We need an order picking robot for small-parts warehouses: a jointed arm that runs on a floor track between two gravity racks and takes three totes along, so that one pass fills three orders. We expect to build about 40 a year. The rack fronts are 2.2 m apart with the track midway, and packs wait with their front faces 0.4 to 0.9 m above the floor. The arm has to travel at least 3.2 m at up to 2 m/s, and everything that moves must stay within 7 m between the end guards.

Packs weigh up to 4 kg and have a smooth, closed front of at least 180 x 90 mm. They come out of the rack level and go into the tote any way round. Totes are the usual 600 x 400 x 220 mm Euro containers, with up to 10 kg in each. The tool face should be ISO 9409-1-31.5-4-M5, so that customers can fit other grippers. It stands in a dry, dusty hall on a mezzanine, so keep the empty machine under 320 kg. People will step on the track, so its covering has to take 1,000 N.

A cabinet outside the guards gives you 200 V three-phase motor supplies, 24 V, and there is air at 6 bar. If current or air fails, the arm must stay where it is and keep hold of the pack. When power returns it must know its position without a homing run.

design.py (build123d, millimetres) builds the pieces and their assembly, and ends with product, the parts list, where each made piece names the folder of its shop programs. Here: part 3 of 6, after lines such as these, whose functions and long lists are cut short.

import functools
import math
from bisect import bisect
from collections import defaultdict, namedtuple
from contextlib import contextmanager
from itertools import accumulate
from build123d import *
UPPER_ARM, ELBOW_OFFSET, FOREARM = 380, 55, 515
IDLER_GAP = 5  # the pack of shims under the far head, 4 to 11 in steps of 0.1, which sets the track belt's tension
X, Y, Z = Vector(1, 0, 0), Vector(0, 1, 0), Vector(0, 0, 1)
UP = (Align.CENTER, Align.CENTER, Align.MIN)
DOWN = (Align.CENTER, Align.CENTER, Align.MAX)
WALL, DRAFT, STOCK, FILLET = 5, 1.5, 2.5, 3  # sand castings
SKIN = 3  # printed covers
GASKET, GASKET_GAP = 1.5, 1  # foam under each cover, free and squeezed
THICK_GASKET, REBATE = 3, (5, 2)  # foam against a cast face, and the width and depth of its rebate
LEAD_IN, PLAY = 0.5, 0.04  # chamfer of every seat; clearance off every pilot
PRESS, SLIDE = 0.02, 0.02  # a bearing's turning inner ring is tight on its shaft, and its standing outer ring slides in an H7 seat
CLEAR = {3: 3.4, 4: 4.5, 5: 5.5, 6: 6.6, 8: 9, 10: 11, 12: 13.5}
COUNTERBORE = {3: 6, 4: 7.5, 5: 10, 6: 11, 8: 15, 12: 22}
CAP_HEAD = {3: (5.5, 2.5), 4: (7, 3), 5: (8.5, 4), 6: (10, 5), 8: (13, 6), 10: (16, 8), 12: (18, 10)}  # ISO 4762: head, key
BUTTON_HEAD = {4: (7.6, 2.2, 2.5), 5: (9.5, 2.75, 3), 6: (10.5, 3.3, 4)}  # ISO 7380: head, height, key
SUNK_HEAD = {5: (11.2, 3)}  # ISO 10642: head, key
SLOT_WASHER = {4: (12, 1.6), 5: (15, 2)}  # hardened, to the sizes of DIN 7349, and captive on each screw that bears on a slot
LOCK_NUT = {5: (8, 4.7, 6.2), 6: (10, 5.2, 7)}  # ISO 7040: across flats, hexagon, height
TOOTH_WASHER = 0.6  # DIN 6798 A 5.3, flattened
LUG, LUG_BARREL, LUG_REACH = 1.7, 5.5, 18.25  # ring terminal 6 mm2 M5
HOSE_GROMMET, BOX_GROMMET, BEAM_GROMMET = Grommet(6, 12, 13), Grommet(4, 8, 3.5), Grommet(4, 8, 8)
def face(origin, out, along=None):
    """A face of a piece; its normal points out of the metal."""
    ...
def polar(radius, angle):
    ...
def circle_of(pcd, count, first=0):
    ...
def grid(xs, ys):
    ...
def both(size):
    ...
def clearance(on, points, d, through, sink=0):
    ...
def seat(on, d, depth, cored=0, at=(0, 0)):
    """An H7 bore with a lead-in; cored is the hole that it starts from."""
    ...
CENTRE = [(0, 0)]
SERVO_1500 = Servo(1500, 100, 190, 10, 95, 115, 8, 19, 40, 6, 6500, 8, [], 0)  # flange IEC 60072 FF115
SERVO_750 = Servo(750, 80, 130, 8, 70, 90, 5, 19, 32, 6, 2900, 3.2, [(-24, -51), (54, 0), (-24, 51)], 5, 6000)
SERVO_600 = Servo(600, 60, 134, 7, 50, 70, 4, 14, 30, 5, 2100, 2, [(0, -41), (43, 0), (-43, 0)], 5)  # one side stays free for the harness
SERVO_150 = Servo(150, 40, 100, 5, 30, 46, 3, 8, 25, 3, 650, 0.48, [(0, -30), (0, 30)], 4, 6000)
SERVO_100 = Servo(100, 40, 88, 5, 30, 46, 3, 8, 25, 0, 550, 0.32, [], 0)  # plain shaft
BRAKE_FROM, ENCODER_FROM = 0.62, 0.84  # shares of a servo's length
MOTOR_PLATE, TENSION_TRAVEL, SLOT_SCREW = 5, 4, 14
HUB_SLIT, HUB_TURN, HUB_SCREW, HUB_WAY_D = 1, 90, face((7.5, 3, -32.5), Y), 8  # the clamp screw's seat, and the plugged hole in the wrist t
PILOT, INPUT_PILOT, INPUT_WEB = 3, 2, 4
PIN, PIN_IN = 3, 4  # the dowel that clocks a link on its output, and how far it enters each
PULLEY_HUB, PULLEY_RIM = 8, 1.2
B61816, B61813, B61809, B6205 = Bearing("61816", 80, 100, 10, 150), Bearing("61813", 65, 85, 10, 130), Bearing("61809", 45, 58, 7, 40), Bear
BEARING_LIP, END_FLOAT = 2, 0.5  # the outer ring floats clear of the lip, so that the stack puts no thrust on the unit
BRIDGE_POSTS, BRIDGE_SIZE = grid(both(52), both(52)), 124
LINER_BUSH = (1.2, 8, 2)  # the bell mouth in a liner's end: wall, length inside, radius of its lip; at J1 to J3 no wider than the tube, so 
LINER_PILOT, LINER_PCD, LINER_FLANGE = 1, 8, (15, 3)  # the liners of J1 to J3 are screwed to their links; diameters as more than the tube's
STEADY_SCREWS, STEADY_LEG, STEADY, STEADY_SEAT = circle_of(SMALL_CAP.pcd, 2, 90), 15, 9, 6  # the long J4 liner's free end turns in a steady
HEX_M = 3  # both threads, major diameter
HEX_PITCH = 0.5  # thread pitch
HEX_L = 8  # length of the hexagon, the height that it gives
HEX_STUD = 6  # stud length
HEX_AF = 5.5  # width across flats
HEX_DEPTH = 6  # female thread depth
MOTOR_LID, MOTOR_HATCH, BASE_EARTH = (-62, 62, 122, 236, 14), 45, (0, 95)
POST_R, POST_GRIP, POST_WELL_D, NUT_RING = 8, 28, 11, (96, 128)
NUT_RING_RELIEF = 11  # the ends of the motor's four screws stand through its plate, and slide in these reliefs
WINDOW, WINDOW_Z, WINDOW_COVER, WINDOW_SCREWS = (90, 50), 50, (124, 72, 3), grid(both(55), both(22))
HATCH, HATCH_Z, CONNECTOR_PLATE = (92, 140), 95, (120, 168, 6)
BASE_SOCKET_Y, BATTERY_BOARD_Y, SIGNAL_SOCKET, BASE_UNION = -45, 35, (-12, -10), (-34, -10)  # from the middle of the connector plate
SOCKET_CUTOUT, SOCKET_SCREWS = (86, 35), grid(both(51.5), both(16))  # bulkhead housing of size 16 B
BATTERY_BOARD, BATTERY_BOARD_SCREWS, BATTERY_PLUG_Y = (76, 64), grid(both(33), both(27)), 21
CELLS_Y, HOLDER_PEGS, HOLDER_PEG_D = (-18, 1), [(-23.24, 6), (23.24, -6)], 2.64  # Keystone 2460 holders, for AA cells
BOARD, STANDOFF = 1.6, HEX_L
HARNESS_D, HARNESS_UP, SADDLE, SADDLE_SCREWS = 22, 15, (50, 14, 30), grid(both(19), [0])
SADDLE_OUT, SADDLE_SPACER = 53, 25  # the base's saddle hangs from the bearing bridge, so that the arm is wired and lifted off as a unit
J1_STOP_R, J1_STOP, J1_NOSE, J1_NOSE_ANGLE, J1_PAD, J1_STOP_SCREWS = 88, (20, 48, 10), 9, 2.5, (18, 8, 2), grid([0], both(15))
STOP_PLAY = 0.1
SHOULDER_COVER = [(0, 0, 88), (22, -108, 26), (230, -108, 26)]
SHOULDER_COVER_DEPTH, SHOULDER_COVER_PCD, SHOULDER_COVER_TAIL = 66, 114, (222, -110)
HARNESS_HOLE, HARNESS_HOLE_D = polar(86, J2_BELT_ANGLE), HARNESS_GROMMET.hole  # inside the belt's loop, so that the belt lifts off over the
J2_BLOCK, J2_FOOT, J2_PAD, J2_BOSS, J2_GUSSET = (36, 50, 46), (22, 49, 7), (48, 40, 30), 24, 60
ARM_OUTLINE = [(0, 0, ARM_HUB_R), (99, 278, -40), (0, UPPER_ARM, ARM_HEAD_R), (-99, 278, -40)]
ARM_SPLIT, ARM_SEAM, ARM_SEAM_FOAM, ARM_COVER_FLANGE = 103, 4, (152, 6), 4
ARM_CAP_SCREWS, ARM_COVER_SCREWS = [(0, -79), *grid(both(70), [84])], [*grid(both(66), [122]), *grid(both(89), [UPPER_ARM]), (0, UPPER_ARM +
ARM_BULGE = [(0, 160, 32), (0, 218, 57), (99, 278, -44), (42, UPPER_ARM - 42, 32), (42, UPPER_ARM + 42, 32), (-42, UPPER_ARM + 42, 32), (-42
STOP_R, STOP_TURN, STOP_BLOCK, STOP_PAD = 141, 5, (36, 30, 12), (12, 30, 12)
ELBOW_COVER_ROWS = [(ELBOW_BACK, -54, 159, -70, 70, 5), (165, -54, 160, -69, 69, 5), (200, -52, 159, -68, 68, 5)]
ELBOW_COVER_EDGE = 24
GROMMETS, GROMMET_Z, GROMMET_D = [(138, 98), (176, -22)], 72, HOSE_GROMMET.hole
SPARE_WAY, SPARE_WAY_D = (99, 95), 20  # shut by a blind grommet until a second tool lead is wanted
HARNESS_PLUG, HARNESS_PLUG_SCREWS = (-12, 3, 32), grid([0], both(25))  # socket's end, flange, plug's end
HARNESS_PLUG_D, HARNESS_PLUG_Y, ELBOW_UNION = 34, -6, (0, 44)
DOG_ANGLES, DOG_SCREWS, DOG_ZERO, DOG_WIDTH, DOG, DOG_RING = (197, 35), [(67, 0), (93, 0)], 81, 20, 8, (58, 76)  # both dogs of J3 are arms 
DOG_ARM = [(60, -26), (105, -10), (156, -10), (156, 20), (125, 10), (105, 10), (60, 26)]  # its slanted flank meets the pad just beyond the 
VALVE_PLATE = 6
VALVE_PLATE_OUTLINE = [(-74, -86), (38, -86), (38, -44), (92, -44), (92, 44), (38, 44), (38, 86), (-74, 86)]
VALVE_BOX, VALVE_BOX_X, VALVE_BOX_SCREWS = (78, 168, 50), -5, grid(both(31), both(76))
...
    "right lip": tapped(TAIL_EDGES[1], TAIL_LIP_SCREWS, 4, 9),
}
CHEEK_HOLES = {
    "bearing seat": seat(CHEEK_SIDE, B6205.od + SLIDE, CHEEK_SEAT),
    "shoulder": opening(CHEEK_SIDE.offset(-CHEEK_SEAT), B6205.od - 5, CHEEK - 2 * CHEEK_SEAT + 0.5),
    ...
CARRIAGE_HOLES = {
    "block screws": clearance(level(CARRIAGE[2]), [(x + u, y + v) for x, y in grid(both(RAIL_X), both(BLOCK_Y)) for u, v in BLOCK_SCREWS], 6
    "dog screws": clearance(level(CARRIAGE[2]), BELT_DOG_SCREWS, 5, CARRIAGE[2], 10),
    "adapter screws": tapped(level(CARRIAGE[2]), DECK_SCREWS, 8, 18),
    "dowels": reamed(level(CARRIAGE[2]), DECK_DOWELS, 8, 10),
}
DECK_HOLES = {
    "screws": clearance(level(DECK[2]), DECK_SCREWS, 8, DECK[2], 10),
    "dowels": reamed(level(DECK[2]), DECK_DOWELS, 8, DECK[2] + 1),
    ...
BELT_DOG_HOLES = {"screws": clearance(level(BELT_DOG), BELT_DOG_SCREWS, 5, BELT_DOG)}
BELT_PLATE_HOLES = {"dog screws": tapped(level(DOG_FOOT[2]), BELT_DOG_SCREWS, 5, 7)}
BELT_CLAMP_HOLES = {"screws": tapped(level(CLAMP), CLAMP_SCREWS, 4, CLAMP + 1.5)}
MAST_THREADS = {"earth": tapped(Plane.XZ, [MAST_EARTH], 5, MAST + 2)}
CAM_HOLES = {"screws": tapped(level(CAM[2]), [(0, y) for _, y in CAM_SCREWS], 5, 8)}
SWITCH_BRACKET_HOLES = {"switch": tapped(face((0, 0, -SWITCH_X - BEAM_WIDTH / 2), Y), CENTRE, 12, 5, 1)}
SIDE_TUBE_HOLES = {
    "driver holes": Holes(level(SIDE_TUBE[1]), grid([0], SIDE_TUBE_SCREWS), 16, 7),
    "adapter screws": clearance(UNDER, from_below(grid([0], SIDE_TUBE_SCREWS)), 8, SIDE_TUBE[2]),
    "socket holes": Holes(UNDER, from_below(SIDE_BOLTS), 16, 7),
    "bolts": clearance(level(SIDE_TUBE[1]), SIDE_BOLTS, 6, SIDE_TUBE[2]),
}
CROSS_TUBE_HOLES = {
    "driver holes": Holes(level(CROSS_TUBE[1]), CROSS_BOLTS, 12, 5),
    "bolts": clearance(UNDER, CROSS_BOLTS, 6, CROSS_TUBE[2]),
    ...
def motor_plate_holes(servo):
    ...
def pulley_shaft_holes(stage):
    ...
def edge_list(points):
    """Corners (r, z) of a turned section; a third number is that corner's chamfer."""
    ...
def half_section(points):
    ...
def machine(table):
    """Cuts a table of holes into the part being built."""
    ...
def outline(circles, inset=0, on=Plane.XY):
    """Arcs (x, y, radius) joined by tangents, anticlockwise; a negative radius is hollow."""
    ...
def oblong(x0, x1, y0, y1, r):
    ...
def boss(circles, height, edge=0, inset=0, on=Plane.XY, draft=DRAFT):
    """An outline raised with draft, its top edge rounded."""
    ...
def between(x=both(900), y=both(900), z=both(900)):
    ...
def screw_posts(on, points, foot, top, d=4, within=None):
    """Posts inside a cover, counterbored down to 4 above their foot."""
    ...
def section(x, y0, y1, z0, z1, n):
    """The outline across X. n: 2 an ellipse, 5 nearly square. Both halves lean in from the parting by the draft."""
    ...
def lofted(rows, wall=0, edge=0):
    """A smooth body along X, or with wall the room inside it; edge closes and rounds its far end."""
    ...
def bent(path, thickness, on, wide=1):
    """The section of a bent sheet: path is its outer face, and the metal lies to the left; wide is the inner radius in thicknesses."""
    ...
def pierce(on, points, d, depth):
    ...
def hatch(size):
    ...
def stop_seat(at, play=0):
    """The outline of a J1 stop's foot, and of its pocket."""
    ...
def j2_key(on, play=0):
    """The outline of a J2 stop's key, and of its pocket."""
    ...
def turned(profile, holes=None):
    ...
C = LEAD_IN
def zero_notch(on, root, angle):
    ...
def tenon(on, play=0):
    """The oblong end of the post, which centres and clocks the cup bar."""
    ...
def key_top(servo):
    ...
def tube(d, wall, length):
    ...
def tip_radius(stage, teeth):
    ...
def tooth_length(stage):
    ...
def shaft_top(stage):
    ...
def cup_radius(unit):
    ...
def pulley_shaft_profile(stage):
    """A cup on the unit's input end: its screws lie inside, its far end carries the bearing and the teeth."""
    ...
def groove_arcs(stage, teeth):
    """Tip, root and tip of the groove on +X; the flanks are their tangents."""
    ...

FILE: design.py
def toothed(stage, teeth, z):
    arcs = [(Vector(x, y).rotate(Axis.Z, 360 * k / teeth), r) for k in range(teeth) for x, y, r in groove_arcs(stage, teeth)]
    return outline([(centre.X, centre.Y, r) for centre, r in arcs], on=level(z))


def relief_radius(stage):
    return round(tip_radius(stage, stage.driven) - stage.profile.depth - 0.1, 1)


def pulley_shaft(stage):
    form, top = stage.profile, shaft_top(stage)
    with BuildPart() as shaft:
        revolve(half_section(pulley_shaft_profile(stage)), Axis.Z)
        split(bisect_by=level(top - form.face), keep=Keep.BOTTOM)
        extrude(toothed(stage, stage.driven, top), -tooth_length(stage))
        if form.relief:
            extrude(outline([(0, 0, relief_radius(stage))], on=level(top - form.face)), form.relief)
        pierce(level(top), CENTRE, 2 * cup_radius(stage.unit), top - INPUT_WEB)
        pierce(Plane.XY, CENTRE, stage.unit.bore, INPUT_WEB)
        chamfer(shaft.faces().sort_by(Axis.Z)[-1].inner_wires().edges(), LEAD_IN)
        machine(pulley_shaft_holes(stage))
    return shaft.part


def make_pulley_shaft_40():
    return pulley_shaft(J2)


def make_pulley_shaft_32():
    return pulley_shaft(J1)


def make_pulley_shaft_32_long():
    return pulley_shaft(J3)


def make_pulley_shaft_20():
    return pulley_shaft(J4)


def make_pulley_shaft_17():
    return pulley_shaft(J5)


def liner_length(stage):
    return math.ceil(stage.web + stage.unit.out_z + stage.unit.in_z + shaft_top(stage) + (STEADY_SEAT if stage is J4 else 1))


def liner_profile(stage):
    (d, wall), top, (wider, flange) = stage.liner, liner_length(stage), LINER_FLANGE
    pilot, rim, step = (d + LINER_PILOT - PLAY) / 2, (d + wider) / 2, top - stage.web + 1
    return [(d / 2 - wall, 0), (d / 2, 0), (d / 2, step), (pilot, step + 1), (pilot, top), (rim, top), (rim, top + flange, C), (d / 2 - wall, top + flange)]


def liner_holes(stage):
    return {"screws": clearance(level(liner_length(stage) + LINER_FLANGE[1]), liner_points(stage), 3, LINER_FLANGE[1])}


def make_cable_liner_40():
    return turned(liner_profile(J2), liner_holes(J2))


def make_cable_liner_32():
    return turned(liner_profile(J1), liner_holes(J1))


def make_cable_liner_32_long():
    return turned(liner_profile(J3), liner_holes(J3))


def make_cable_liner_20():
    return tube(*J4.liner, liner_length(J4))


def track_shaft_profile(driven):
    journal, end, middle = (B6205.bore + TRACK_PRESS) / 2, TRACK_SHOULDER + B6205.width + 2, TRACK_SEAT / 2
    stub = [(journal, end, C), ((TRACK_STUB - PLAY) / 2, end), ((TRACK_STUB - PLAY) / 2, TRACK_STUB_END, 1), (0, TRACK_STUB_END)] if driven else [(journal, end, 1), (0, end)]
    return [(0, -end), (journal, -end, 1), (journal, -TRACK_SHOULDER), (middle + 2, -TRACK_SHOULDER, 1), (middle + 2, -TRACK_COLLAR), (middle, -TRACK_COLLAR), (middle, TRACK_SHOULDER, C), (journal, TRACK_SHOULDER), *stub]


def keyway(key):
    """The floor of a key's seat in a shaft along Z."""
    width, height, length, middle, shaft = key
    with BuildSketch(key_floor(key)) as slot:
        SlotOverall(length, width)
    return slot.sketch


def key_floor(key):
    return face((key[4] / 2 - key[1] / 2 - 0.5, 0, key[3]), X, Z)


def track_shaft(keys):
    with BuildPart() as shaft:
        revolve(half_section(track_shaft_profile(len(keys) > 1)), Axis.Z)
        for key in keys:
            extrude(keyway(key), key[1], mode=Mode.SUBTRACT)
    return shaft.part


def make_drive_shaft():
    return track_shaft(TRACK_KEYS)


def make_idler_shaft():
    return track_shaft(TRACK_KEYS[:1])


# ================================================================ milled pieces
def plan(width, length, corner, on=Plane.XY, at=(0, 0)):
    with BuildSketch(on) as sketch:
        with Locations(at):
            RectangleRounded(width, length, corner)
    return sketch.sketch


def plate(sketch, thickness, holes):
    with BuildPart() as piece:
        extrude(sketch, thickness)
        machine(holes)
    return piece.part


def make_bearing_bridge():
    return plate(plan(BRIDGE_SIZE, BRIDGE_SIZE, 10), BRIDGE, BRIDGE_HOLES)


def make_cup_bar():
    with BuildPart() as bar:
        extrude(outline(BAR_OUTLINE), BAR)
        extrude(tenon(UNDER), -MORTISE, mode=Mode.SUBTRACT)
        chamfer(bar.faces().sort_by(Axis.Z)[0].inner_wires().edges(), LEAD_IN)
        machine(BAR_HOLES)
    return bar.part


def make_stop_block():
    return plate(plan(*STOP_BLOCK[:2], 1), STOP_BLOCK[2], STOP_HOLES)


def stop_nose():
    inner, outer = [(x, (J1_STOP_R + x) * math.tan(math.radians(J1_NOSE_ANGLE))) for x in both((J1_STOP[0] - STOP_PLAY) / 2)]
    with BuildSketch() as nose:
        Polygon((inner[0], -inner[1]), (outer[0], -outer[1]), outer, inner, align=None)
    return nose.sketch


def make_j1_stop():
    with BuildPart() as block:
        extrude(stop_seat(Pos(), STOP_PLAY), -J1_STOP[2])
        chamfer(block.faces().sort_by(Axis.Z)[0].edges(), LEAD_IN)
        extrude(stop_nose(), J1_NOSE)
        machine(J1_STOP_HOLES)
    return block.part


def j2_block():
    return plan(*J2_BLOCK[:2], 1, at=(J2_BLOCK[0] / 2, 0))


def make_j2_stop():
    with BuildPart() as block:
        extrude(j2_key(Plane.XY, STOP_PLAY), -J2_FOOT[2])
        chamfer(block.faces().sort_by(Axis.Z)[0].edges(), LEAD_IN)
        extrude(j2_block(), J2_BLOCK[2])
        machine(J2_STOP_HOLES)
    return block.part


def make_carriage():
    return plate(plan(*CARRIAGE[:2], 6), CARRIAGE[2], CARRIAGE_HOLES)


def deck_well():
    return plan(*DECK_WELL[:2], 54, level(DECK[2]), (0, DECK_WELL_Y))


def make_adapter_plate():
    with BuildPart() as deck:
        extrude(plan(*DECK[:2], 10, at=(0, DECK_Y)), DECK[2])
        extrude(deck_well(), -DECK_WELL[2], mode=Mode.SUBTRACT)
        machine(DECK_HOLES)
    return deck.part


def belt_dog_web():
    return plan(*DOG_WEB, 2, at=(DOG_WEB_X, 0))


def make_belt_dog():
    return plate(belt_dog_web(), BELT_DOG, BELT_DOG_HOLES)


def belt_clamp_plan():
    return plan(CLAMP_WIDTH, CLAMP_TEETH * TRACK_PITCH + 2, 3)


def make_belt_clamp():
    floor, deep, flank = CLAMP_GROOVE
    mouth = floor / 2 + deep * math.tan(math.radians(flank))
    with BuildPart() as clamp:
        extrude(belt_clamp_plan(), CLAMP)
        with BuildSketch(Plane.YZ):
            with Locations(*grid(CLAMP_GROOVES, [CLAMP])):
                Polygon((-floor / 2, -deep), (floor / 2, -deep), (mouth, 0), (-mouth, 0), align=None)
        extrude(amount=CLAMP_WIDTH, both=True, mode=Mode.SUBTRACT)
        machine(BELT_CLAMP_HOLES)
    return clamp.part


def cheek_side():
    with BuildSketch(Plane.YZ.offset(-CHEEK / 2)) as side:
        with BuildLine():
            Polyline(*CHEEK_OUTLINE, close=True)
        make_face()
        fillet([v for v in side.vertices() if (round(v.X), round(v.Y)) in (CHEEK_OUTLINE[2], CHEEK_OUTLINE[4], CHEEK_OUTLINE[5])], 8.5)
    return side.sketch


def make_head_cheek():
    return plate(cheek_side(), CHEEK, CHEEK_HOLES)


def wrist_pockets():
    wide, deep = WRIST_CHANNEL
    return [plan(WRIST_POCKET, WRIST_POCKET, 6, WRIST_REAR), plan(wide, deep, 4.5, WRIST_REAR, (0, -deep / 2))]


def make_wrist_housing():
    with BuildPart() as housing:
        extrude(plan(WRIST_SIZE, WRIST_SIZE, WRIST_CORNER, WRIST_REAR), WRIST_FRONT - WRIST_BACK)
        for pocket in wrist_pockets():
            extrude(pocket, J6_MOTOR_X - WRIST_BACK, mode=Mode.SUBTRACT)
        extrude(zero_notch(*WRIST_NOTCH), -ZERO_NOTCH, mode=Mode.SUBTRACT)
        machine(WRIST_HOLES | {"lead-in of the motor": seat(J6_MOTOR, SERVO_100.pilot, PILOT)})
    return housing.part


# ================================================================ sawn pieces
def beam_section(stock=0):
    """Outline and chambers. The left rail lies against a milled shoulder; the right one is set parallel to it from the carriage."""
    half, shoulder, top = BEAM_WIDTH / 2, stock - RAIL_X - RAIL[0] / 2, BEAM_HEIGHT + stock
    trough = [(TROUGH / 2, top), (TROUGH / 2, TROUGH_FLOOR), (-TROUGH / 2, TROUGH_FLOOR), (-TROUGH / 2, top)]
    lip = [(shoulder, top), (shoulder, BEAM_HEIGHT + BEAM_LIP), (-half, BEAM_HEIGHT + BEAM_LIP)]
    chambers = [[(x - 14, 20), (x + 14, 20), (x + 14, BEAM_HEIGHT - 20), (x - 14, BEAM_HEIGHT - 20)] for x in both(SIDE_X)]
    return [(half, 0), (half, top), *trough, *lip, (-half, 0)], chambers


def make_beam():
    rim, chambers = beam_section()
    with BuildPart() as beam:
        with BuildSketch(Plane.XZ):
            Polygon(*rim, align=None)
            for chamber in chambers:
                Polygon(*chamber, align=None, mode=Mode.SUBTRACT)
        extrude(amount=BEAM_LENGTH / 2, both=True)
        machine(BEAM_HOLES)
    return beam.part


def tray_section():
    (lip, high), (root, end, flange) = TRAY_LIP, TRAY_FLANGE
    channel = [(TRAY_TO, TRAY), (TRAY_TO, TRAY + high, 1), (TRAY_TO - lip, TRAY + high, 1), (TRAY_TO - lip, TRAY, 1), (TRAY_FROM + lip, TRAY, 1), (TRAY_FROM + lip, TRAY + high, 1), (TRAY_FROM, TRAY + high, 1)]
    return edge_list([(TRAY_FROM, 0, 1), (end, 0), (end, flange), (root, flange), (root - TRAY + flange, TRAY), *channel])


def make_cable_tray():
    with BuildPart() as tray:
        with BuildSketch(Plane.XZ):
            Polygon(*tray_section(), align=None)
        extrude(amount=TRAY_LENGTH / 2, both=True)
        machine(TRAY_HOLES)
    return tray.part


def make_j2_pad():
    with BuildPart() as pad:
        Box(*J2_PAD, align=UP)
    return pad.part


def box_tube(size, on, length, holes):
    wide, high, wall = size
    with BuildPart() as piece:
        with BuildSketch(on):
            Rectangle(wide, high)
            Rectangle(wide - 2 * wall, high - 2 * wall, mode=Mode.SUBTRACT)
        extrude(amount=length)
        machine(holes)
    return piece.part


def make_side_tube():
    start, end = SIDE_TUBE_SPAN
    return box_tube(SIDE_TUBE, face((0, start, SIDE_TUBE[1] / 2), Y), end - start, SIDE_TUBE_HOLES)


def make_cross_tube():
    return box_tube(CROSS_TUBE, face((-CROSS_TUBE_LENGTH / 2, 0, CROSS_TUBE[1] / 2), X), CROSS_TUBE_LENGTH, CROSS_TUBE_HOLES)


# ================================================================ sheet pieces
def motor_plate_blank(servo):
    with BuildSketch() as blank:
        RectangleRounded(servo.frame + 2, servo.frame + 2, 5)
        for x, y in servo.slots:
            with Locations((x * 0.75 if not y else x, y * 0.75)):
                RectangleRounded(18 + (0 if y else abs(x) / 2), 16 + abs(y) / 2, 6)
        Circle(servo.pilot / 2 + 0.15, mode=Mode.SUBTRACT)
        with Locations(*servo.slots):  # the slots tension the belt
            SlotCenterToCenter(TENSION_TRAVEL, max(CLEAR[servo.slot_screw], MOTOR_PLATE), mode=Mode.SUBTRACT)
    return blank.sketch


def make_motor_plate_750():
    return plate(motor_plate_blank(SERVO_750), MOTOR_PLATE, motor_plate_holes(SERVO_750))


def make_motor_plate_600():
    return plate(motor_plate_blank(SERVO_600), MOTOR_PLATE, motor_plate_holes(SERVO_600))


def make_motor_plate_150():
    return plate(motor_plate_blank(SERVO_150), MOTOR_PLATE, motor_plate_holes(SERVO_150))


def make_nut_ring():
    with BuildPart() as ring:
        Cylinder(NUT_RING[1] / 2, MOTOR_PLATE, align=UP)
        Hole(NUT_RING[0] / 2)
        with Locations(*circle_of(J1.servo.pcd, 4, 45)):
            Hole(NUT_RING_RELIEF / 2)
        machine(NUT_RING_HOLES)
    return ring.part


def make_window_cover():
    with BuildPart() as cover:
        extrude(plan(*WINDOW_COVER[:2], 8), WINDOW_COVER[2])
        pierce(Plane.XY, WINDOW_SCREWS, CLEAR[4], WINDOW_COVER[2])
    return cover.part


def make_foot_bar():
    with BuildPart() as bar:
        extrude(plan(*FOOT_BAR[:2], 12), FOOT_BAR[2])
        pierce(Plane.XY, FOOT_BAR_SCREWS, CLEAR[8], FOOT_BAR[2])
        machine(FOOT_BAR_HOLES)
    return bar.part


def make_fish_plate():
    with BuildPart() as strap:
        extrude(plan(*FISH_PLATE[:2], 6), FISH_PLATE[2])
        pierce(Plane.XY, FISH_PLATE_SCREWS, CLEAR[8], FISH_PLATE[2])
    return strap.part


def make_head_shim():  # a pack of leaves that slide in from the side, past the screws; drawn as one
    with BuildPart() as shim:
        extrude(plan(CHEEK, BEAM_HEIGHT, 1), IDLER_GAP)
        for x, z in CHEEK_SCREWS:
            extrude(outline([(end, z - BEAM_HEIGHT / 2, CLEAR[8] / 2) for end in (x, CHEEK)]), IDLER_GAP, mode=Mode.SUBTRACT)
    return shim.part


def make_belt_plate():
    with BuildPart() as top:
        extrude(plan(*DOG_FOOT[:2], 5, at=(0, DOG_FOOT_Y)), DOG_FOOT[2])
        extrude(plan(*DOG_WINDOW, at=(0, DOG_WINDOW_Y)), DOG_FOOT[2], mode=Mode.SUBTRACT)
        pierce(Plane.XY, BELT_SCREWS, DOG_FOOT[2], DOG_FOOT[2])
        machine(BELT_PLATE_HOLES)
    return top.part


def make_switch_cam():
    return plate(plan(*CAM[:2], 4), CAM[2], CAM_HOLES)


def make_stop_dog():
    with BuildPart() as dog:
        with BuildSketch() as blank:
            Circle(DOG_RING[1])
            for angle, side in zip(DOG_ANGLES, (1, -1)):
                Polygon(*[(x, side * y) for x, y in DOG_ARM[::side]], align=None, rotation=angle)
            fillet(blank.vertices(), 3)
            Circle(DOG_RING[0], mode=Mode.SUBTRACT)
        extrude(amount=DOG)
        pierce(Plane.XY, [polar(r, angle) for angle in DOG_ANGLES for r, _ in DOG_SCREWS], CLEAR[6], DOG)
        pierce(Plane.XY, [J3_ZERO], ZERO_PIN + 2, DOG)
    return dog.part


def make_stop_pad():
    return plate(plan(*STOP_PAD[:2], 2), STOP_PAD[2], {})


def make_j1_pad():
    return plate(plan(*J1_PAD[:2], 1), J1_PAD[2], {})


def make_band_clamp():
    with BuildPart() as clamp:
        extrude(plan(*BAND_CLAMP[:2], 6), BAND_CLAMP[2])
        pierce(Plane.XY, BAND_CLAMP_SCREWS, CLEAR[6], BAND_CLAMP[2])
    return clamp.part


def make_band_pad():
    return plate(plan(*BAND_PAD[:2], 2), BAND_PAD[2], {})


def make_connector_plate():
    with BuildPart() as panel:
        extrude(plan(*CONNECTOR_PLATE[:2], 8), CONNECTOR_PLATE[2])
        extrude(plan(*SOCKET_CUTOUT, 3, at=(0, BASE_SOCKET_Y)), CONNECTOR_PLATE[2], mode=Mode.SUBTRACT)
        pierce(Plane.XY, BASE_HOLES["connector plate screws"].points, CLEAR[4], CONNECTOR_PLATE[2])
        machine(CONNECTOR_PLATE_HOLES)
    return panel.part


def make_valve_plate():
    with BuildPart() as panel:
        with BuildSketch() as blank:
            Polygon(*VALVE_PLATE_OUTLINE, align=None)
            fillet(blank.vertices(), 6)
        extrude(amount=VALVE_PLATE)
        pierce(Plane.XY, ELBOW_HOLES["valve plate screws"].points, CLEAR[5], VALVE_PLATE)
        machine(VALVE_PLATE_HOLES)
    return panel.part


def make_torque_arm():
    tip, corner, slot = -TORQUE_ARM_REACH - TORQUE_FORK_TIP, TORQUE_FORK_TIP / 2, ROTARY_PIN[0] + TORQUE_FORK_PLAY
    prongs = [(tip + corner, y, corner) for y in both(corner - TORQUE_FORK / 2)]
    with BuildPart() as arm:
        extrude(outline([(*point, TORQUE_ARM_RIM) for point in TORQUE_ARM_SCREWS] + prongs), TORQUE_ARM)
        extrude(outline([(x, 0, slot / 2) for x in (tip, corner - TORQUE_ARM_REACH)]), TORQUE_ARM, mode=Mode.SUBTRACT)
        pierce(Plane.XY, TORQUE_ARM_SCREWS, CLEAR[4], TORQUE_ARM)
    return arm.part


def make_tail_tray():
    path = [(TAIL_FOOT_FROM, -HEAD_COVER), (TAIL_LENGTH, -HEAD_COVER), (TAIL_LENGTH, TRAY_TOP), (0, TRAY_TOP), (0, 20)]
    with BuildPart() as tray:
        extrude(bent(path, HEAD_COVER, Plane.YZ.offset(BAND_X), COVER_BEND), (TRAY_TO - TRAY_FROM) / 2 - TRAY_LIP[0], both=True)
        extrude(plan(*HEAD_COVER_END, Plane.XZ, (0, BEAM_HEIGHT / 2)), -HEAD_COVER)
        pierce(Plane.XZ, HEAD_COVER_SCREWS, CLEAR[5], HEAD_COVER)
        machine(TAIL_TRAY_HOLES)
    return tray.part


def make_tail_lip():  # a flat strip on the tail tray's edge, which leaves the band as much room as the cable trays do
    thick, low, high = TRAY_LIP[0], HEAD_COVER, HEAD_COVER / 2 + TRAY_LIP[1]
    with BuildPart() as lip:
        extrude(plan(TAIL_LENGTH - 2 * TAIL_LIP_FROM, low + high, 3, at=(0, (high - low) / 2)), thick)
        pierce(Plane.XY, TAIL_LIP_SCREWS, CLEAR[4], thick)
    return lip.part


def make_head_cover():
    back, top = -CHEEK_LENGTH - HEAD_COVER, TRAY_TOP
    with BuildPart() as cover:
        extrude(bent([(-1, top), (back, top), (back, 20)], HEAD_COVER, Plane.YZ, COVER_BEND), TROUGH / 2 - 1, both=True)
        extrude(plan(*HEAD_COVER_END, CHEEK_END, (0, BEAM_HEIGHT / 2)), HEAD_COVER)
        pierce(CHEEK_END, HEAD_COVER_SCREWS, CLEAR[5], HEAD_COVER)
        pierce(level(top), FEED_SCREWS, CLEAR[4], HEAD_COVER)
    return cover.part


def make_switch_bracket():
    wide, reach, drop, thick = SWITCH_BRACKET
    with BuildPart() as bracket:
        extrude(bent([(-drop, 0), (0, 0), (0, reach)], thick, Plane.YZ), wide / 2, both=True)
        pierce(Plane.XY, SWITCH_SCREWS, CLEAR[5], thick)
        machine(SWITCH_BRACKET_HOLES)
    return bracket.part


def make_tote_tray():
    wide, long, high, thick = TOTE_TRAY
    with BuildPart() as tray:
        for on, span, run in ((Plane.XZ, wide, long), (Plane.YZ, long, wide)):
            extrude(bent([(-span / 2, high), (-span / 2, 0), (span / 2, 0), (span / 2, high)], thick, on), run / 2 - TOTE_TRAY_NOTCH, both=True)
        extrude(plan(*TOTE_TRAY_WINDOW), thick, mode=Mode.SUBTRACT)
        pierce(Plane.XY, TOTE_TRAY_SCREWS, CLEAR[5], thick)
        pierce(Plane.XY, [(0, CROSS_TUBE_Y)], TOTE_SENSOR_SIGHT, thick)
    return tray.part


MAST_HOLES = [(x + at[0], z + at[1]) for at, points in ((TERMINAL_BOX_AT, TERMINAL_BOX_SCREWS), (REGULATOR_AT, REGULATOR_SCREWS)) for x, z in points]


def make_mast():
    with BuildPart() as mast:
        extrude(bent([(MAST_SHELF, MAST_TOP), (0, MAST_TOP), (0, FRAME_TOP), (MAST_FLANGE, FRAME_TOP)], MAST, Plane.YZ, MAST_BEND), 300, both=True)
        with BuildSketch(Plane.XZ):
            Polygon(*MAST_OUTLINE, align=None)
        extrude(amount=MAST_SHELF, both=True, mode=Mode.INTERSECT)
        pierce(Plane.XZ, MAST_HOLES, CLEAR[5], MAST)
        pierce(level(FRAME_TOP), grid(both(SIDE_TUBE_X), [MAST_HOLES_Y]), CLEAR[6], MAST)
        pierce(level(MAST_TOP), SHELF_HOLES, CLEAR[6], MAST)
        machine(MAST_THREADS)
    return mast.part


# ================================================================ gaskets
def rim_band(circles, width, thickness):
    with BuildPart() as band:
        extrude(outline(circles), thickness)
        extrude(outline(circles, width), thickness, mode=Mode.SUBTRACT)
    return band.part


def make_shoulder_gasket():
    return rim_band(SHOULDER_COVER, SKIN, GASKET)


def make_lid_gasket():
    return rim_band(oblong(*MOTOR_LID), SKIN, GASKET)


def rebate_gasket(size):
    return rim_band([(x, y, r + REBATE[0] - 0.5) for x, y, r in hatch(size)], REBATE[0] - 1, THICK_GASKET)


def make_hatch_gasket():
    return rebate_gasket(HATCH)


def make_window_gasket():
    return rebate_gasket(WINDOW)

def make_seam_gasket():
    return plate(plan(*ARM_SEAM_FOAM, 1), THICK_GASKET, {})


def make_arm_gasket():
    return rim_band(ARM_OUTLINE, WALL - 1, GASKET)


def make_forearm_gasket():
    return rim_band(FOREARM_COVER, SKIN, GASKET)


def make_elbow_gasket():
    x, y0, y1, z0, z1, n = ELBOW_COVER_ROWS[0]
    outer, inner = [J4.face.to_local_coords(section(x, y0 + by, y1 - by, z0 + by, z1 - by, n)) for by in (0.5, SKIN)]
    with BuildPart() as gasket:
        extrude(Face(outer, [inner]), GASKET, Z)
    return gasket.part


# ================================================================ printed covers
def make_motor_lid():
    with BuildPart() as lid:
        add(boss(oblong(*MOTOR_LID), ARM_COVER_FLANGE, 2))
        split(bisect_by=level(GASKET_GAP))
        extrude(outline(oblong(*MOTOR_LID), SKIN + 0.5), GASKET_GAP)
        pierce(Plane.XY, BASE_HOLES["lid screws"].points, CLEAR[4], ARM_COVER_FLANGE)
    return lid.part


def make_shoulder_cover():
    with BuildPart() as cover:
        add(boss(SHOULDER_COVER, SHOULDER_COVER_DEPTH, 16, draft=3))
        add(boss(SHOULDER_COVER, SHOULDER_COVER_DEPTH - SKIN, 16 - SKIN, SKIN, draft=3), mode=Mode.SUBTRACT)
        split(bisect_by=level(GASKET_GAP))
        screw_posts(Plane.XY, circle_of(SHOULDER_COVER_PCD, 3, 30), B61816.width + BEARING_LIP, SHOULDER_COVER_DEPTH)
        screw_posts(Plane.XY, [SHOULDER_COVER_TAIL], 0, SHOULDER_COVER_DEPTH - 1)
    return cover.part


def arm_lid(span, bulge, depth, edge, screws):
    with BuildPart() as lid:
        add(boss(ARM_OUTLINE, ARM_COVER_FLANGE, 2))
        add(boss(bulge, depth, edge, draft=3))
        split(bisect_by=level(GASKET_GAP))
        extrude(outline(ARM_OUTLINE, WALL - 0.5), GASKET_GAP)
        add(between(y=span), mode=Mode.INTERSECT)
        add(boss(bulge, depth - SKIN, edge - SKIN, SKIN, draft=3), mode=Mode.SUBTRACT)
        pierce(Plane.XY, screws, CLEAR[4], ARM_COVER_FLANGE)
    return lid.part


def make_arm_belt_cover():
    return arm_lid((ARM_SPLIT + ARM_SEAM / 2, 2 * UPPER_ARM), ARM_BULGE, 66, 22, ARM_COVER_SCREWS)


def make_arm_hub_cover():
    return arm_lid((-UPPER_ARM, ARM_SPLIT - ARM_SEAM / 2), [(0, 0, 70), (0, 45, 50)], 20, 14, ARM_CAP_SCREWS)


def make_elbow_cover():
    with BuildPart() as cover:
        add(lofted(ELBOW_COVER_ROWS, edge=ELBOW_COVER_EDGE))
        add(lofted(ELBOW_COVER_ROWS, SKIN, ELBOW_COVER_EDGE), mode=Mode.SUBTRACT)
        split(bisect_by=J4.face.offset(GASKET_GAP))
        screw_posts(J4.face, ELBOW_HOLES["cover screws"].points, 0, 100, within=lofted(ELBOW_COVER_ROWS, SKIN / 2, ELBOW_COVER_EDGE))
        with Locations(*[(x, y, GROMMET_Z) for x, y in GROMMETS]):
            Cylinder(GROMMET_D / 2 + 5, 13, align=DOWN)
            Cylinder(GROMMET_D / 2, 16, align=DOWN, mode=Mode.SUBTRACT)
    return cover.part


def make_forearm_cover():
    with BuildPart() as cover:
        add(boss(FOREARM_COVER, FOREARM_COVER_DEPTH, 12, draft=3))
        add(boss(FOREARM_BULGE, FOREARM_BULGE_DEPTH, 7, draft=3))
        add(boss(FOREARM_COVER, FOREARM_COVER_DEPTH - SKIN, 12 - SKIN, SKIN, draft=3), mode=Mode.SUBTRACT)
        add(boss(FOREARM_BULGE, FOREARM_BULGE_DEPTH - SKIN, 7 - SKIN, SKIN, draft=3), mode=Mode.SUBTRACT)
        split(bisect_by=level(GASKET_GAP))
        with Locations(*FOREARM_CLIPS):
            Cylinder(6, FOREARM_BULGE_DEPTH - 1, align=UP)
        pierce(Plane.XY, FOREARM_CLIPS, CLEAR[4], FOREARM_BULGE_DEPTH)
        screw_posts(Plane.XY, FOREARM_SCREWS, 0, FOREARM_COVER_DEPTH, within=boss(FOREARM_COVER, FOREARM_COVER_DEPTH - SKIN / 2, 12 - SKIN / 2, SKIN / 2, draft=3))
    return cover.part


def make_wrist_cap():
    hood = oblong(*both(27), -36, 27, 10)
    with BuildPart() as cap:
        extrude(plan(WRIST_SIZE, WRIST_SIZE, WRIST_CORNER), 4)
        add(boss(hood, WRIST_CAP_DEPTH, 7, draft=1))
        add(boss(hood, WRIST_CAP_DEPTH - SKIN, 7 - SKIN, SKIN, draft=1), mode=Mode.SUBTRACT)
        pierce(Plane.XY, WRIST_HOLES["cap screws"].points, CLEAR[3], 4)
    return cap.part


LEAD_Z = STANDOFF + BOARD + 4  # the leads' height above the valve plate
BOX_LEADS = {"signal": (1, 25), "valve": (1, -25), "vacuum": (-1, 25), "pack": (-1, -25)}  # side of the box, y
BOX_WAYS = [face((side * (VALVE_BOX[0] / 2 - 0.4), y, VALVE_LID_Z), X * side) for side, y in BOX_LEADS.values()]


def valve_case():
    wide, long, high = VALVE_BOX
    rim = oblong(*both(wide / 2), *both(long / 2), 8)
    with BuildPart() as case:
        add(boss(rim, high, 5, draft=1))
        add(boss(rim, high - SKIN, 5 - SKIN, SKIN, draft=1), mode=Mode.SUBTRACT)
        with Locations(*VALVE_BOX_SCREWS):
            Cylinder(COUNTERBORE[3] / 2 + 2.5, VALVE_LID_Z, align=UP)
        pierce(Plane.XY, VALVE_BOX_SCREWS, CLEAR[3], VALVE_LID_Z)
        screw_posts(Plane.XY, VALVE_BOX_SCREWS, VALVE_LID_Z, high - 1, 3)
        for wall in BOX_WAYS:
            pierce(wall, CENTRE, BOX_GROMMET.hole, 5)
    return case.part


def make_valve_box():
    with BuildPart() as box:
        add(valve_case())
        split(bisect_by=level(VALVE_LID_Z), keep=Keep.BOTTOM)
    return box.part


def make_valve_lid():
    with BuildPart() as lid:
        add(valve_case())
        split(bisect_by=level(VALVE_LID_Z))
    return lid.part


def make_hose_clip():  # the lines slide in it, so that the loops at the neck give the wrist its slack
    with BuildPart() as clip:
        extrude(plan(*CLIP[:2], 3), CLIP[2])
        fillet(clip.faces().sort_by(Axis.Z)[-1].edges(), 1.5)
        with BuildSketch(Plane.YZ):
            for y, d in CLIP_WAYS:
                with Locations((y, 0)):
                    SlotOverall(2 * d + 0.2, d, rotation=90)
        extrude(amount=CLIP[0], both=True, mode=Mode.SUBTRACT)
        Hole(CLEAR[4] / 2)
    return clip.part


def make_harness_saddle():
    with BuildPart() as saddle:
        extrude(plan(*SADDLE[:2], 3), 4)
        extrude(outline([(0, 0, SADDLE[2] - HARNESS_UP), (0, HARNESS_UP, SADDLE[2] - HARNESS_UP)], on=Plane.XZ), SADDLE[1] / 2, both=True)
        extrude(outline([(0, 0, HARNESS_D / 2), (0, HARNESS_UP, HARNESS_D / 2)], on=Plane.XZ), SADDLE[1], both=True, mode=Mode.SUBTRACT)
        split(bisect_by=Plane.XY)
        pierce(Plane.XY, SADDLE_SCREWS, CLEAR[4], 4)
    return saddle.part


def liner_bush(stage):
    wall, long, lip = LINER_BUSH
    seat_d = stage.liner[0] - 2 * stage.liner[1] - 0.2
    with BuildPart() as bush:
        add(rod((seat_d, -long, 0), (stage.liner[0] + 4 * (stage is J4), 0, lip + 1), bore=seat_d - 2 * wall))
        fillet(bush.faces().sort_by(Axis.Z)[-1].inner_wires().edges(), lip)
    return bush.part


def make_liner_bush_40():
    return liner_bush(J2)


def make_liner_bush_32():
    return liner_bush(J1)


def make_liner_bush_20():
    return liner_bush(J4)


def make_liner_steady():
    (_, high), (_, low), d = *STEADY_SCREWS, J4.liner[0]
    with BuildPart() as steady:
        extrude(outline([(0, low, 5), (0, 0, d / 2 + 4), (0, high, 5), (0, 0, d / 2 + 4)], on=level(STEADY_LEG)), STEADY)
        pierce(Plane.XY, CENTRE, d - 4, STEADY_LEG + STEADY)
        fillet(steady.faces().sort_by(Axis.Z)[-1].inner_wires().edges(), 2.5)
        pierce(level(STEADY_LEG), CENTRE, d + 0.4, STEADY_SEAT)
        with Locations(*STEADY_SCREWS):
            Cylinder(4, STEADY_LEG, align=UP)
        pierce(Plane.XY, STEADY_SCREWS, CLEAR[3], STEADY_LEG + STEADY)
    return steady.part


# ================================================================ boards
def bare_board(size, screws):
    with BuildPart() as board:
        Box(*size, BOARD, align=UP)
        pierce(Plane.XY, screws, 3.2, BOARD)
    return board.part


def make_battery_board():
    with BuildPart() as board:
        add(bare_board(BATTERY_BOARD, BATTERY_BOARD_SCREWS))
        pierce(Plane.XY, [(x, y + middle) for middle in CELLS_Y for x, y in HOLDER_PEGS], HOLDER_PEG_D, BOARD)
    return board.part


def make_tool_board():
    return bare_board(TOOL_BOARD, TOOL_BOARD_SCREWS)


# ================================================================ bought pieces
def rod(*steps, bore=0):
    """A round piece from steps (diameter, z from, z to)."""
    side = [point for d, low, high in steps for point in ((d / 2, low), (d / 2, high))]
    return turned([(bore / 2, side[0][1]), *side, (bore / 2, side[-1][1])])


def socket_screw(profile, top, key):
    with BuildPart() as screw:
        revolve(half_section(profile), Axis.Z)
        with BuildSketch(level(top)):
            RegularPolygon(key / 2, 6, major_radius=False)
        extrude(amount=-key / 2, mode=Mode.SUBTRACT)
    return screw.part


def make_screw(d, length):
    head, key = CAP_HEAD[d]
    return socket_screw([(0, -length), (d / 2, -length, min(0.12 * d, 0.6)), (d / 2, 0), (head / 2, 0), (head / 2, d, d / 10), (0, d)], d, key)


def make_button_screw(d, length):
    head, high, key = BUTTON_HEAD[d]
    return socket_screw([(0, -length), (d / 2, -length, 0.12 * d), (d / 2, 0), (head / 2, 0), (head / 2, 0.15 * high), (0.42 * head, 0.55 * high), (0.25 * head, high), (0, high)], high, key)


def make_sunk_screw(d, length):
    head, key = SUNK_HEAD[d]
    return socket_screw([(0, -length), (d / 2, -length, 0.12 * d), (d / 2, (d - head) / 2), (head / 2, 0), (0, 0)], 0, key)


def make_washer_screw(d, length):
    (head, key), (washer, thick) = CAP_HEAD[d], SLOT_WASHER[d]
    return socket_screw([(0, thick - length), (d / 2, thick - length, 0.12 * d), (d / 2, 0), (washer / 2, 0), (washer / 2, thick), (head / 2, thick), (head / 2, thick + d, d / 10), (0, thick + d)], thick + d, key)


def make_set_screw():
    return socket_screw([(0, -8), (2, -8, 0.5), (2, 0), (0, 0)], 0, 2)


def make_nut(d, across, high):
    with BuildPart() as nut:
        with BuildSketch():
            RegularPolygon(across / 2, 6, major_radius=False)
            Circle(d / 2, mode=Mode.SUBTRACT)
        extrude(amount=high)
    return nut.part


def make_lock_nut(d):
    across, hexagon, high = LOCK_NUT[d]
    with BuildPart() as nut:
        add(make_nut(d, across, hexagon))
        revolve(half_section([(d / 2, hexagon), (0.47 * across, hexagon), (0.4 * across, high), (d / 2, high)]), Axis.Z)
    return nut.part


def make_tooth_washer():
    return rod((10, 0, TOOTH_WASHER), bore=5.3)


def make_earth_lug():
    with BuildPart() as lug:
        extrude(outline([(0, 0, 4.75), (LUG_REACH - 8, 0, 2)]), LUG)
        pierce(Plane.XY, CENTRE, 5.3, LUG)
        with Locations(face((LUG_REACH, 0, LUG_BARREL / 2 + 0.05), -X)):
            Cylinder(LUG_BARREL / 2, 9, align=UP)
            Cylinder(1.9, 8, align=UP, mode=Mode.SUBTRACT)
    return lug.part


def make_dowel(d, length):
    return turned([(0, 0), (d / 2, 0, d / 10), (d / 2, length, d / 10), (0, length)])


def make_hex_standoff():
    up, down = (Align.CENTER, Align.CENTER, Align.MIN), (Align.CENTER, Align.CENTER, Align.MAX)
    with BuildPart() as standoff:
        Cylinder(0.59 * HEX_AF, HEX_L, align=up)
        chamfer(standoff.edges().filter_by(GeomType.CIRCLE), 0.08 * HEX_AF)  # turned ends, which cut the hexagon's corners
        with BuildSketch():
            RegularPolygon(HEX_AF / 2, 6, major_radius=False, rotation=30)
        extrude(amount=HEX_L, mode=Mode.INTERSECT)
        with Locations((0, 0, HEX_L)):
            Cylinder(HEX_M / 2, HEX_DEPTH, align=down, mode=Mode.SUBTRACT)  # female thread, at its major diameter
        Cylinder(HEX_M / 2 - 0.65 * HEX_PITCH, 1.5 * HEX_PITCH, align=down)  # undercut
        with Locations((0, 0, -1.5 * HEX_PITCH)):
            Cylinder(HEX_M / 2, HEX_STUD - 1.5 * HEX_PITCH, align=down)  # stud
        chamfer(standoff.edges().group_by(Axis.Z)[0], 0.6 * HEX_PITCH)
    return standoff.part


def make_key(key):
    with BuildPart() as bar:
        with BuildSketch():
            SlotOverall(key[2], key[0])
        extrude(amount=key[1])
    return bar.part


def ball_track(bearing, gap=0):
    """Where the rings part; the balls, which hold them together, are drawn as a rib of the outer ring."""
    r, middle, ball = (bearing.bore + bearing.od) / 4 - gap, bearing.width / 2, (bearing.od - bearing.bore) / 8
    return [(r, middle - ball), (r - ball, middle), (r, middle + ball)]


def make_inner_ring(bearing):
    r, track = bearing.bore / 2, ball_track(bearing, 0.05)
    return turned([(r, 0, 0.3), (track[0][0], 0), *track, (track[0][0], bearing.width), (r, bearing.width, 0.3)])


def make_outer_ring(bearing):
    r, inside, wide = bearing.od / 2, (bearing.bore + bearing.od) / 4, bearing.width
    return turned([(inside, 0.3), (r - 2.5, 0.3), (r - 2.5, 0), (r, 0, 0.3), (r, wide, 0.3), (r - 2.5, wide), (r - 2.5, wide - 0.3), (inside, wide - 0.3), *ball_track(bearing)[::-1]])


def wave_d(u):
    return 2.54 * u.size


def make_unit_housing(u):
    top, body = u.out_z - PILOT - 1, (u.body - PLAY) / 2
    rim = [(u.shaft / 2 + 0.3, -u.depth), (body, -u.depth, 0.8), (body, 0), ((u.od - PLAY) / 2, 0), ((u.od - PLAY) / 2, u.flange), (body, u.flange), (body, top, 0.8), (u.out_d / 2 + 0.1, top), (u.out_d / 2 + 0.1, 2), (wave_d(u) / 2 + 0.2, 2), (wave_d(u) / 2 + 0.2, -4), (u.shaft / 2 + 0.3, -4)]
    with BuildPart() as housing:
        revolve(half_section(rim), Axis.Z)
        pierce(Plane.XY, circle_of(u.pcd, u.count), CLEAR[u.screw], u.flange)
    return housing.part


def output_points(u):
    return circle_of(u.out_pcd, u.out_count)


def make_unit_output(u):
    with BuildPart() as disc:
        revolve(half_section([(u.shaft / 2 + 0.3, 2.2), ((u.out_d - PLAY) / 2, 2.2), ((u.out_d - PLAY) / 2, u.out_z, C), (u.shaft / 2 + 0.3, u.out_z)]), Axis.Z)
        pierce(level(u.out_z), output_points(u), u.out_screw, 2 * u.out_screw + 1)
        pierce(level(u.out_z), [pin_point(u)], PIN, PIN_IN)
    return disc.part


def make_unit_input(u):
    with BuildPart() as shaft:
        add(rod((u.in_d - PLAY, -u.in_z, -u.depth - 0.3), (u.shaft, -u.depth - 0.3, -3.9), (wave_d(u), -3.9, 2.1), (u.shaft, 2.1, u.out_z - 1), bore=u.bore))
        pierce(level(-u.in_z), circle_of(u.in_pcd, 6, 30), u.in_screw, 5)
    return shaft.part


def make_clamp_input(u):  # hub, Oldham slider and wave generator are drawn as one
    collar = -u.depth - 1.5
    with BuildPart() as hub:
        add(rod((u.in_d, -u.in_z, collar), (u.shaft, collar, -3.9), (wave_d(u), -3.9, 2.1), (u.shaft, 2.1, u.out_z - 1)))
        machine({"bore": seat(face((0, 0, -u.in_z), -Z), u.bore + SLIDE, SERVO_100.reach - 4)})
        add(between((0, u.in_d), both(HUB_SLIT / 2), (-u.in_z, collar)), mode=Mode.SUBTRACT)
        add(between(y=(-HUB_SLIT / 2, u.in_d), z=(collar, collar + HUB_SLIT)), mode=Mode.SUBTRACT)
        with Locations(HUB_SCREW):
            Cylinder(COUNTERBORE[3] / 2, u.in_d, align=UP, mode=Mode.SUBTRACT)
            Cylinder(CLEAR[3] / 2, HUB_SCREW.origin.Y, align=DOWN, mode=Mode.SUBTRACT)
            Cylinder(u.in_screw / 2, u.in_d, align=DOWN, mode=Mode.SUBTRACT)
    return hub.part


def make_servo_stator(s):
    with BuildPart() as stator:
        extrude(plan(s.frame, s.frame, 5), -s.flange)
        add(rod((s.pilot - PLAY, 0, 2.5)))
        extrude(servo_section(s, s.flange), s.flange - BRAKE_FROM * s.length)
        pierce(Plane.XY, circle_of(s.pcd, 4, 45), CLEAR[s.screw], s.flange)
        add(rod((s.shaft + 0.1, -s.length, 3 - BRAKE_FROM * s.length), (s.frame / 2 + 1, 3 - BRAKE_FROM * s.length, -s.flange - 3), (s.shaft + 0.1, -s.flange - 3, 3)), mode=Mode.SUBTRACT)
    return stator.part


def servo_section(s, back):
    with BuildSketch(level(-back)) as frame:
        RegularPolygon(s.frame / 2 - 0.5, 8, major_radius=False, rotation=22.5)
        Circle(s.shaft / 2 + 0.05, mode=Mode.SUBTRACT)
    return frame.sketch


def make_servo_brake(s):
    with BuildPart() as brake:
        extrude(servo_section(s, BRAKE_FROM * s.length), (BRAKE_FROM - ENCODER_FROM) * s.length)
    return brake.part


def servo_plug(s):
    """Where the lead leaves the keyed plug, along +Y."""
    return Vector(0.38 * s.frame, 0.2 * s.frame, -(1 + ENCODER_FROM) / 2 * s.length)


def make_servo_encoder(s):
    with BuildPart() as encoder:
        revolve(half_section([(0, -s.length), (0.34 * s.frame, -s.length, 2), (0.34 * s.frame, -ENCODER_FROM * s.length), (0, -ENCODER_FROM * s.length)]), Axis.Z)
        add(between((0.25 * s.frame, 0.48 * s.frame), (-0.15 * s.frame, servo_plug(s).Y), (2 - s.length, -ENCODER_FROM * s.length - 2)))
    return encoder.part


def make_servo_rotor(s):
    with BuildPart() as rotor:
        add(rod((s.shaft, 0.5 - ENCODER_FROM * s.length, 3.2 - BRAKE_FROM * s.length), (s.frame / 2, 3.2 - BRAKE_FROM * s.length, -s.flange - 3.2), (s.shaft, -s.flange - 3.2, s.reach)))
        if s.key:
            add(between((0, key_top(s)), both(s.key / 2 - 0.02), (8, s.reach - 2)))
    return rotor.part


def pulley_hub(stage):
    return stage.servo.shaft + 16


def set_screw_z(stage):
    return -stage.profile.face / 2 - PULLEY_RIM - PULLEY_HUB / 2


def make_motor_pulley(stage):
    half, tip, s = stage.profile.face / 2, 2 * tip_radius(stage, stage.driver), stage.servo
    with BuildPart() as pulley:
        add(rod((pulley_hub(stage), -half - PULLEY_RIM - PULLEY_HUB, -half - PULLEY_RIM), (tip + 5, -half - PULLEY_RIM, -half), (tip - 6, -half, half), (tip + 5, half, half + PULLEY_RIM)))
        extrude(toothed(stage, stage.driver, -half), 2 * half)
        Hole(s.shaft / 2 + 0.01)
        add(between((0, key_top(s) + 0.2), both(s.key / 2)), mode=Mode.SUBTRACT)
        pierce(face((0, pulley_hub(stage) / 2, set_screw_z(stage)), Y), CENTRE, 4, 10)
    return pulley.part


def make_belt(stage):
    form = stage.profile
    tooth = [(side * u, -form.land - v) for side in both(1) for u, v in form.tooth[::side]]
    with BuildPart() as belt:
        with BuildSketch():
            add(outline([(0, 0, pitch_radius(stage, stage.driven)), (centres(stage), 0, pitch_radius(stage, stage.driver))], -form.back))
            Polygon(*[belt_point(stage, (k + 0.5) * form.pitch + u, v) for k in range(stage.belt) for u, v in tooth][::-1], align=None, mode=Mode.SUBTRACT)
        extrude(amount=form.width / 2, both=True)
    return belt.part


TRACK_SPAN = BEAM_LENGTH - PULLEY_Y


def make_track_belt():  # an open belt whose two ends lie in the toothed clamps and travel with them; drawn closed, still and without teeth
    loop = [(y, 0, TRACK_R) for y in (-TRACK_SPAN, TRACK_SPAN + IDLER_GAP)]
    with BuildPart() as belt:
        extrude(outline(loop, -TRACK_BELT_BACK, Plane.YZ), TRACK_BELT / 2, both=True)
        extrude(outline(loop, TRACK_BELT_LAND, Plane.YZ), TRACK_BELT / 2, both=True, mode=Mode.SUBTRACT)
    return belt.part


def make_slide_strip():
    wide, thick = SLIDE_STRIP
    with BuildPart() as strip:
        Box(wide, 2 * BEAM_LENGTH - 10, thick, align=UP)
        chamfer(strip.faces().sort_by(Axis.Z)[-1].edges().filter_by(Axis.X), 1)
    return strip.part


def key_room(key):
    return between((0, key_floor(key).origin.X + key[1] + 0.2), both(key[0] / 2 + 0.02))


def make_track_pulley():
    tip = TRACK_R - TRACK_BELT_LAND
    with BuildPart() as pulley:
        add(rod((2 * tip + 5, -TRACK_COLLAR, -52), (2 * tip, -52, 52), (2 * tip + 5, 52, TRACK_COLLAR), (TRACK_SEAT + 16, TRACK_COLLAR, 64), bore=TRACK_SEAT + PLAY))
        with PolarLocations(tip, TRACK_TEETH):
            Box(5, 5.5, 104, mode=Mode.SUBTRACT)
        add(key_room(TRACK_KEYS[0]), mode=Mode.SUBTRACT)
        pierce(face((0, TRACK_SEAT / 2 + 8, 59), Y), CENTRE, 4, 10)
    return pulley.part


def rail_section(play=0):
    w, h = RAIL[0] / 2 + play, RAIL[1]
    side = [(w, -play), (w, 0.45 * h), (w - 3.2, 0.58 * h), (w - 3.2, 0.68 * h), (w, 0.8 * h), (w, h + play)]
    with BuildSketch(Plane.XZ) as rail:
        Polygon(*side, *[(-x, z) for x, z in side[::-1]], align=None)
    return rail.sketch


def make_rail():
    with BuildPart() as rail:
        extrude(rail_section(), BEAM_LENGTH - 2, both=True)
        with Locations(*[(0, middle + y, RAIL[1]) for middle in both(BEAM_LENGTH / 2) for y in RAIL_SCREWS]):
            CounterBoreHole(3.5, 5.5, RAIL_SINK)
    return rail.part


def make_rail_block():
    wide, long, high = BLOCK
    with BuildPart() as block:
        add(between(both(wide / 2), both(29), (5.5, high)))
        add(between(both(wide / 2 - 1), both(long / 2), (5.5, high - 2)))
        extrude(rail_section(0.1), long, both=True, mode=Mode.SUBTRACT)
        pierce(level(high), BLOCK_SCREWS, 6, 8)
    return block.part


GEARBOX_MIDDLE = 62


def make_gearbox_case():
    wide, long = GEARBOX
    with BuildPart() as case:
        extrude(plan(wide, wide, 6), 10)
        add(rod((86, 10, long - 22)))
        extrude(plan(SERVO_1500.frame, SERVO_1500.frame, 5, level(long - 22)), 22)
        add(rod((40.2, 0, 46), (64, 46, GEARBOX_MIDDLE + 4), (36.2, GEARBOX_MIDDLE + 4, long - 3), (SERVO_1500.pilot, long - 3, long)), mode=Mode.SUBTRACT)
        pierce(Plane.XY, GEARBOX_SCREWS, CLEAR[6], 10)
        pierce(level(long), GEARBOX_SCREWS, COUNTERBORE[6], 22)
        pierce(level(long), circle_of(SERVO_1500.pcd, 4, 45), 8, 16)
    return case.part


def make_gearbox_output():
    with BuildPart() as hub:
        add(rod((40, 1, 46.2), (63, 46.2, GEARBOX_MIDDLE - 4), bore=TRACK_STUB))
        add(key_room(TRACK_KEYS[1]), mode=Mode.SUBTRACT)
    return hub.part


def make_gearbox_input():
    with BuildPart() as hub:
        add(rod((50, GEARBOX_MIDDLE - 3.8, GEARBOX_MIDDLE + 3.8), (36, GEARBOX_MIDDLE + 3.8, GEARBOX[1] - 4), bore=SERVO_1500.shaft))
        add(between((0, key_top(SERVO_1500) + 0.2), both(SERVO_1500.key / 2)), mode=Mode.SUBTRACT)
    return hub.part


def make_levelling_foot():
    with BuildPart() as foot:
        revolve(half_section([(0, 0), (34, 0), (34, 4), (12, 12), (9, 12), (9, 16), (6, 16), (6, 60, 1), (0, 60)]), Axis.Z)
        extrude(outline([(0, 0, 35), (55, 0, 16)]), 4)
        pierce(Plane.XY, [(55, 0)], CLEAR[12], 4)
        with BuildSketch(level(60)):
            RegularPolygon(3, 6, major_radius=False)
        extrude(amount=-6, mode=Mode.SUBTRACT)
    return foot.part


def make_buffer():
    r, long = BUFFER[0] / 2, BUFFER[1]
    return turned([(0, -long), (r, -long, 1), (r, 0, 1), (BUFFER_ROD / 2, 0), (BUFFER_ROD / 2, -20), (0, -20)])


def make_buffer_rod():  # drawn at rest, as one body with its button
    return rod((BUFFER_ROD, -20, BUFFER_STROKE), (BUFFER_BUTTON[0], BUFFER_STROKE, BUFFER_STROKE + BUFFER_BUTTON[1]))


def make_buffer_nut():
    d, high = BUFFER_NUT
    with BuildPart() as nut:
        add(rod((d, 0, high), bore=BUFFER[0]))
        with PolarLocations(d / 2, 4, 45):
            Box(3, 4, high, align=UP, mode=Mode.SUBTRACT)
    return nut.part


def make_bore_cap():
    r = B6205.od / 2 + 0.15
    return turned([(r - 1.5, -7), (r, -7, C), (r, 0), (0, 0), (0, -1.5), (r - 1.5, -1.5)])


def make_proximity_switch():
    return rod((12, -14, 0), (17, 0, 4), (12, 4, CARRIAGE_Z + CARRIAGE[2] - CAM[2] - 2 - SWITCH_Z))


def make_light_sensor():
    return rod((8, -22, -3), (12, -3, 0), (8, 0, 7))


def make_shaft_seal():
    r, big = SEAL[0] / 2, SEAL[1] / 2
    return turned([(big - 1.5, 0), (big + 0.15, 0), (big + 0.15, SEAL[2]), (r + 1, SEAL[2]), (r - 0.3, 2), (r + 2, 1), (r + 3, 6), (big - 1.5, 6)])


def make_hole_plug(hole):
    r = hole / 2 + 0.3
    return turned([(0, -2), (r + 3, -2, 1), (r + 3, 0), (r, 0), (r, 6, C), (r - 1.5, 6), (r - 1.5, 0), (0, 0)])


def make_chain_end():
    return casing(CHAIN_END, 2, [(0, y) for x, y in BAND_CLAMP_SCREWS if x > 0], CLEAR[6], CHAIN_END[2])


def make_saddle_spacer():
    return rod((8, 0, SADDLE_SPACER), bore=4.3)


def make_harness_connector():
    inside, flange, outside = HARNESS_PLUG
    (_, low), (_, high) = HARNESS_PLUG_SCREWS
    with BuildPart() as connector:
        add(rod((HARNESS_HOLE_D - 0.4, inside, 0), (HARNESS_PLUG_D, 0, outside)))
        extrude(outline([(0, low, 5), (0, 0, HARNESS_PLUG_D / 2 + 2), (0, high, 5), (0, 0, HARNESS_PLUG_D / 2 + 2)]), flange)
        pierce(Plane.XY, HARNESS_PLUG_SCREWS, CLEAR[4], flange)
    return connector.part


def make_grommet(size):
    """A sleeve with a flange outside the wall and a barb behind it."""
    inner, r, wall = size.bore / 2, size.hole / 2 + 0.1, size.wall
    return turned([(inner, -wall - 2), (r - 0.3, -wall - 2), (r + 0.7, -wall), (r, -wall), (r, 0), (r + 2, 0), (r + 2, 3, 1), (inner, 3, C)])


def make_blind_grommet():
    r = SPARE_WAY_D / 2 + 0.2
    return turned([(0, -WALL), (r, -WALL, C), (r, 0), (r + 4, 0), (r + 4, 3, 1), (r - 3, 3, 1), (r - 3, 1.5 - WALL), (0, 1.5 - WALL)])


def casing(size, corner, points, d, depth):
    """A bought box that stands on z = 0, with holes from below."""
    with BuildPart() as box:
        extrude(plan(*size[:2], corner), size[2])
        fillet(box.faces().sort_by(Axis.Z)[-1].edges(), corner / 2)
        pierce(Plane.XY, points, d, depth)
    return box.part


FEED, BASE_SOCKET, SOCKET_FLANGE, SOCKET_INSIDE = (146, 60, 30), (93, 43, 105), (113, 5), 8
GLAND, GLANDS_X = (30, 28), both(18)  # M25


def make_base_connector():  # housing, hood and glands, drawn mated
    with BuildPart() as socket:
        extrude(plan(*BASE_SOCKET[:2], 6), BASE_SOCKET[2])
        fillet(socket.faces().sort_by(Axis.Z)[-1].edges(), 3)
        extrude(plan(SOCKET_FLANGE[0], BASE_SOCKET[1], 4), SOCKET_FLANGE[1])
        extrude(plan(SOCKET_CUTOUT[0] - 1, SOCKET_CUTOUT[1] - 1, 3), -SOCKET_INSIDE)
        with Locations(*[(x, 0, BASE_SOCKET[2]) for x in GLANDS_X]):
            Cylinder(GLAND[0] / 2, GLAND[1], align=UP)
        pierce(Plane.XY, SOCKET_SCREWS, CLEAR[4], SOCKET_FLANGE[1])
    return socket.part


def make_bulkhead_fitting(size):
    thread, _, inside, outside = size
    with BuildPart() as fitting:
        add(rod((thread, inside, 0), (thread - 1, 0, outside)))
        add(make_nut(thread - 2, thread + 3, 4))
    return fitting.part


def make_terminal_box():
    with BuildPart() as box:
        add(casing(TERMINAL_BOX, 6, TERMINAL_BOX_SCREWS, 5, 10))
        with Locations(*[(0, y, TERMINAL_BOX[2]) for y in (28, -2)]):  # seams of its lids
            Box(TERMINAL_BOX[0], 2, 4, mode=Mode.SUBTRACT)
    return box.part
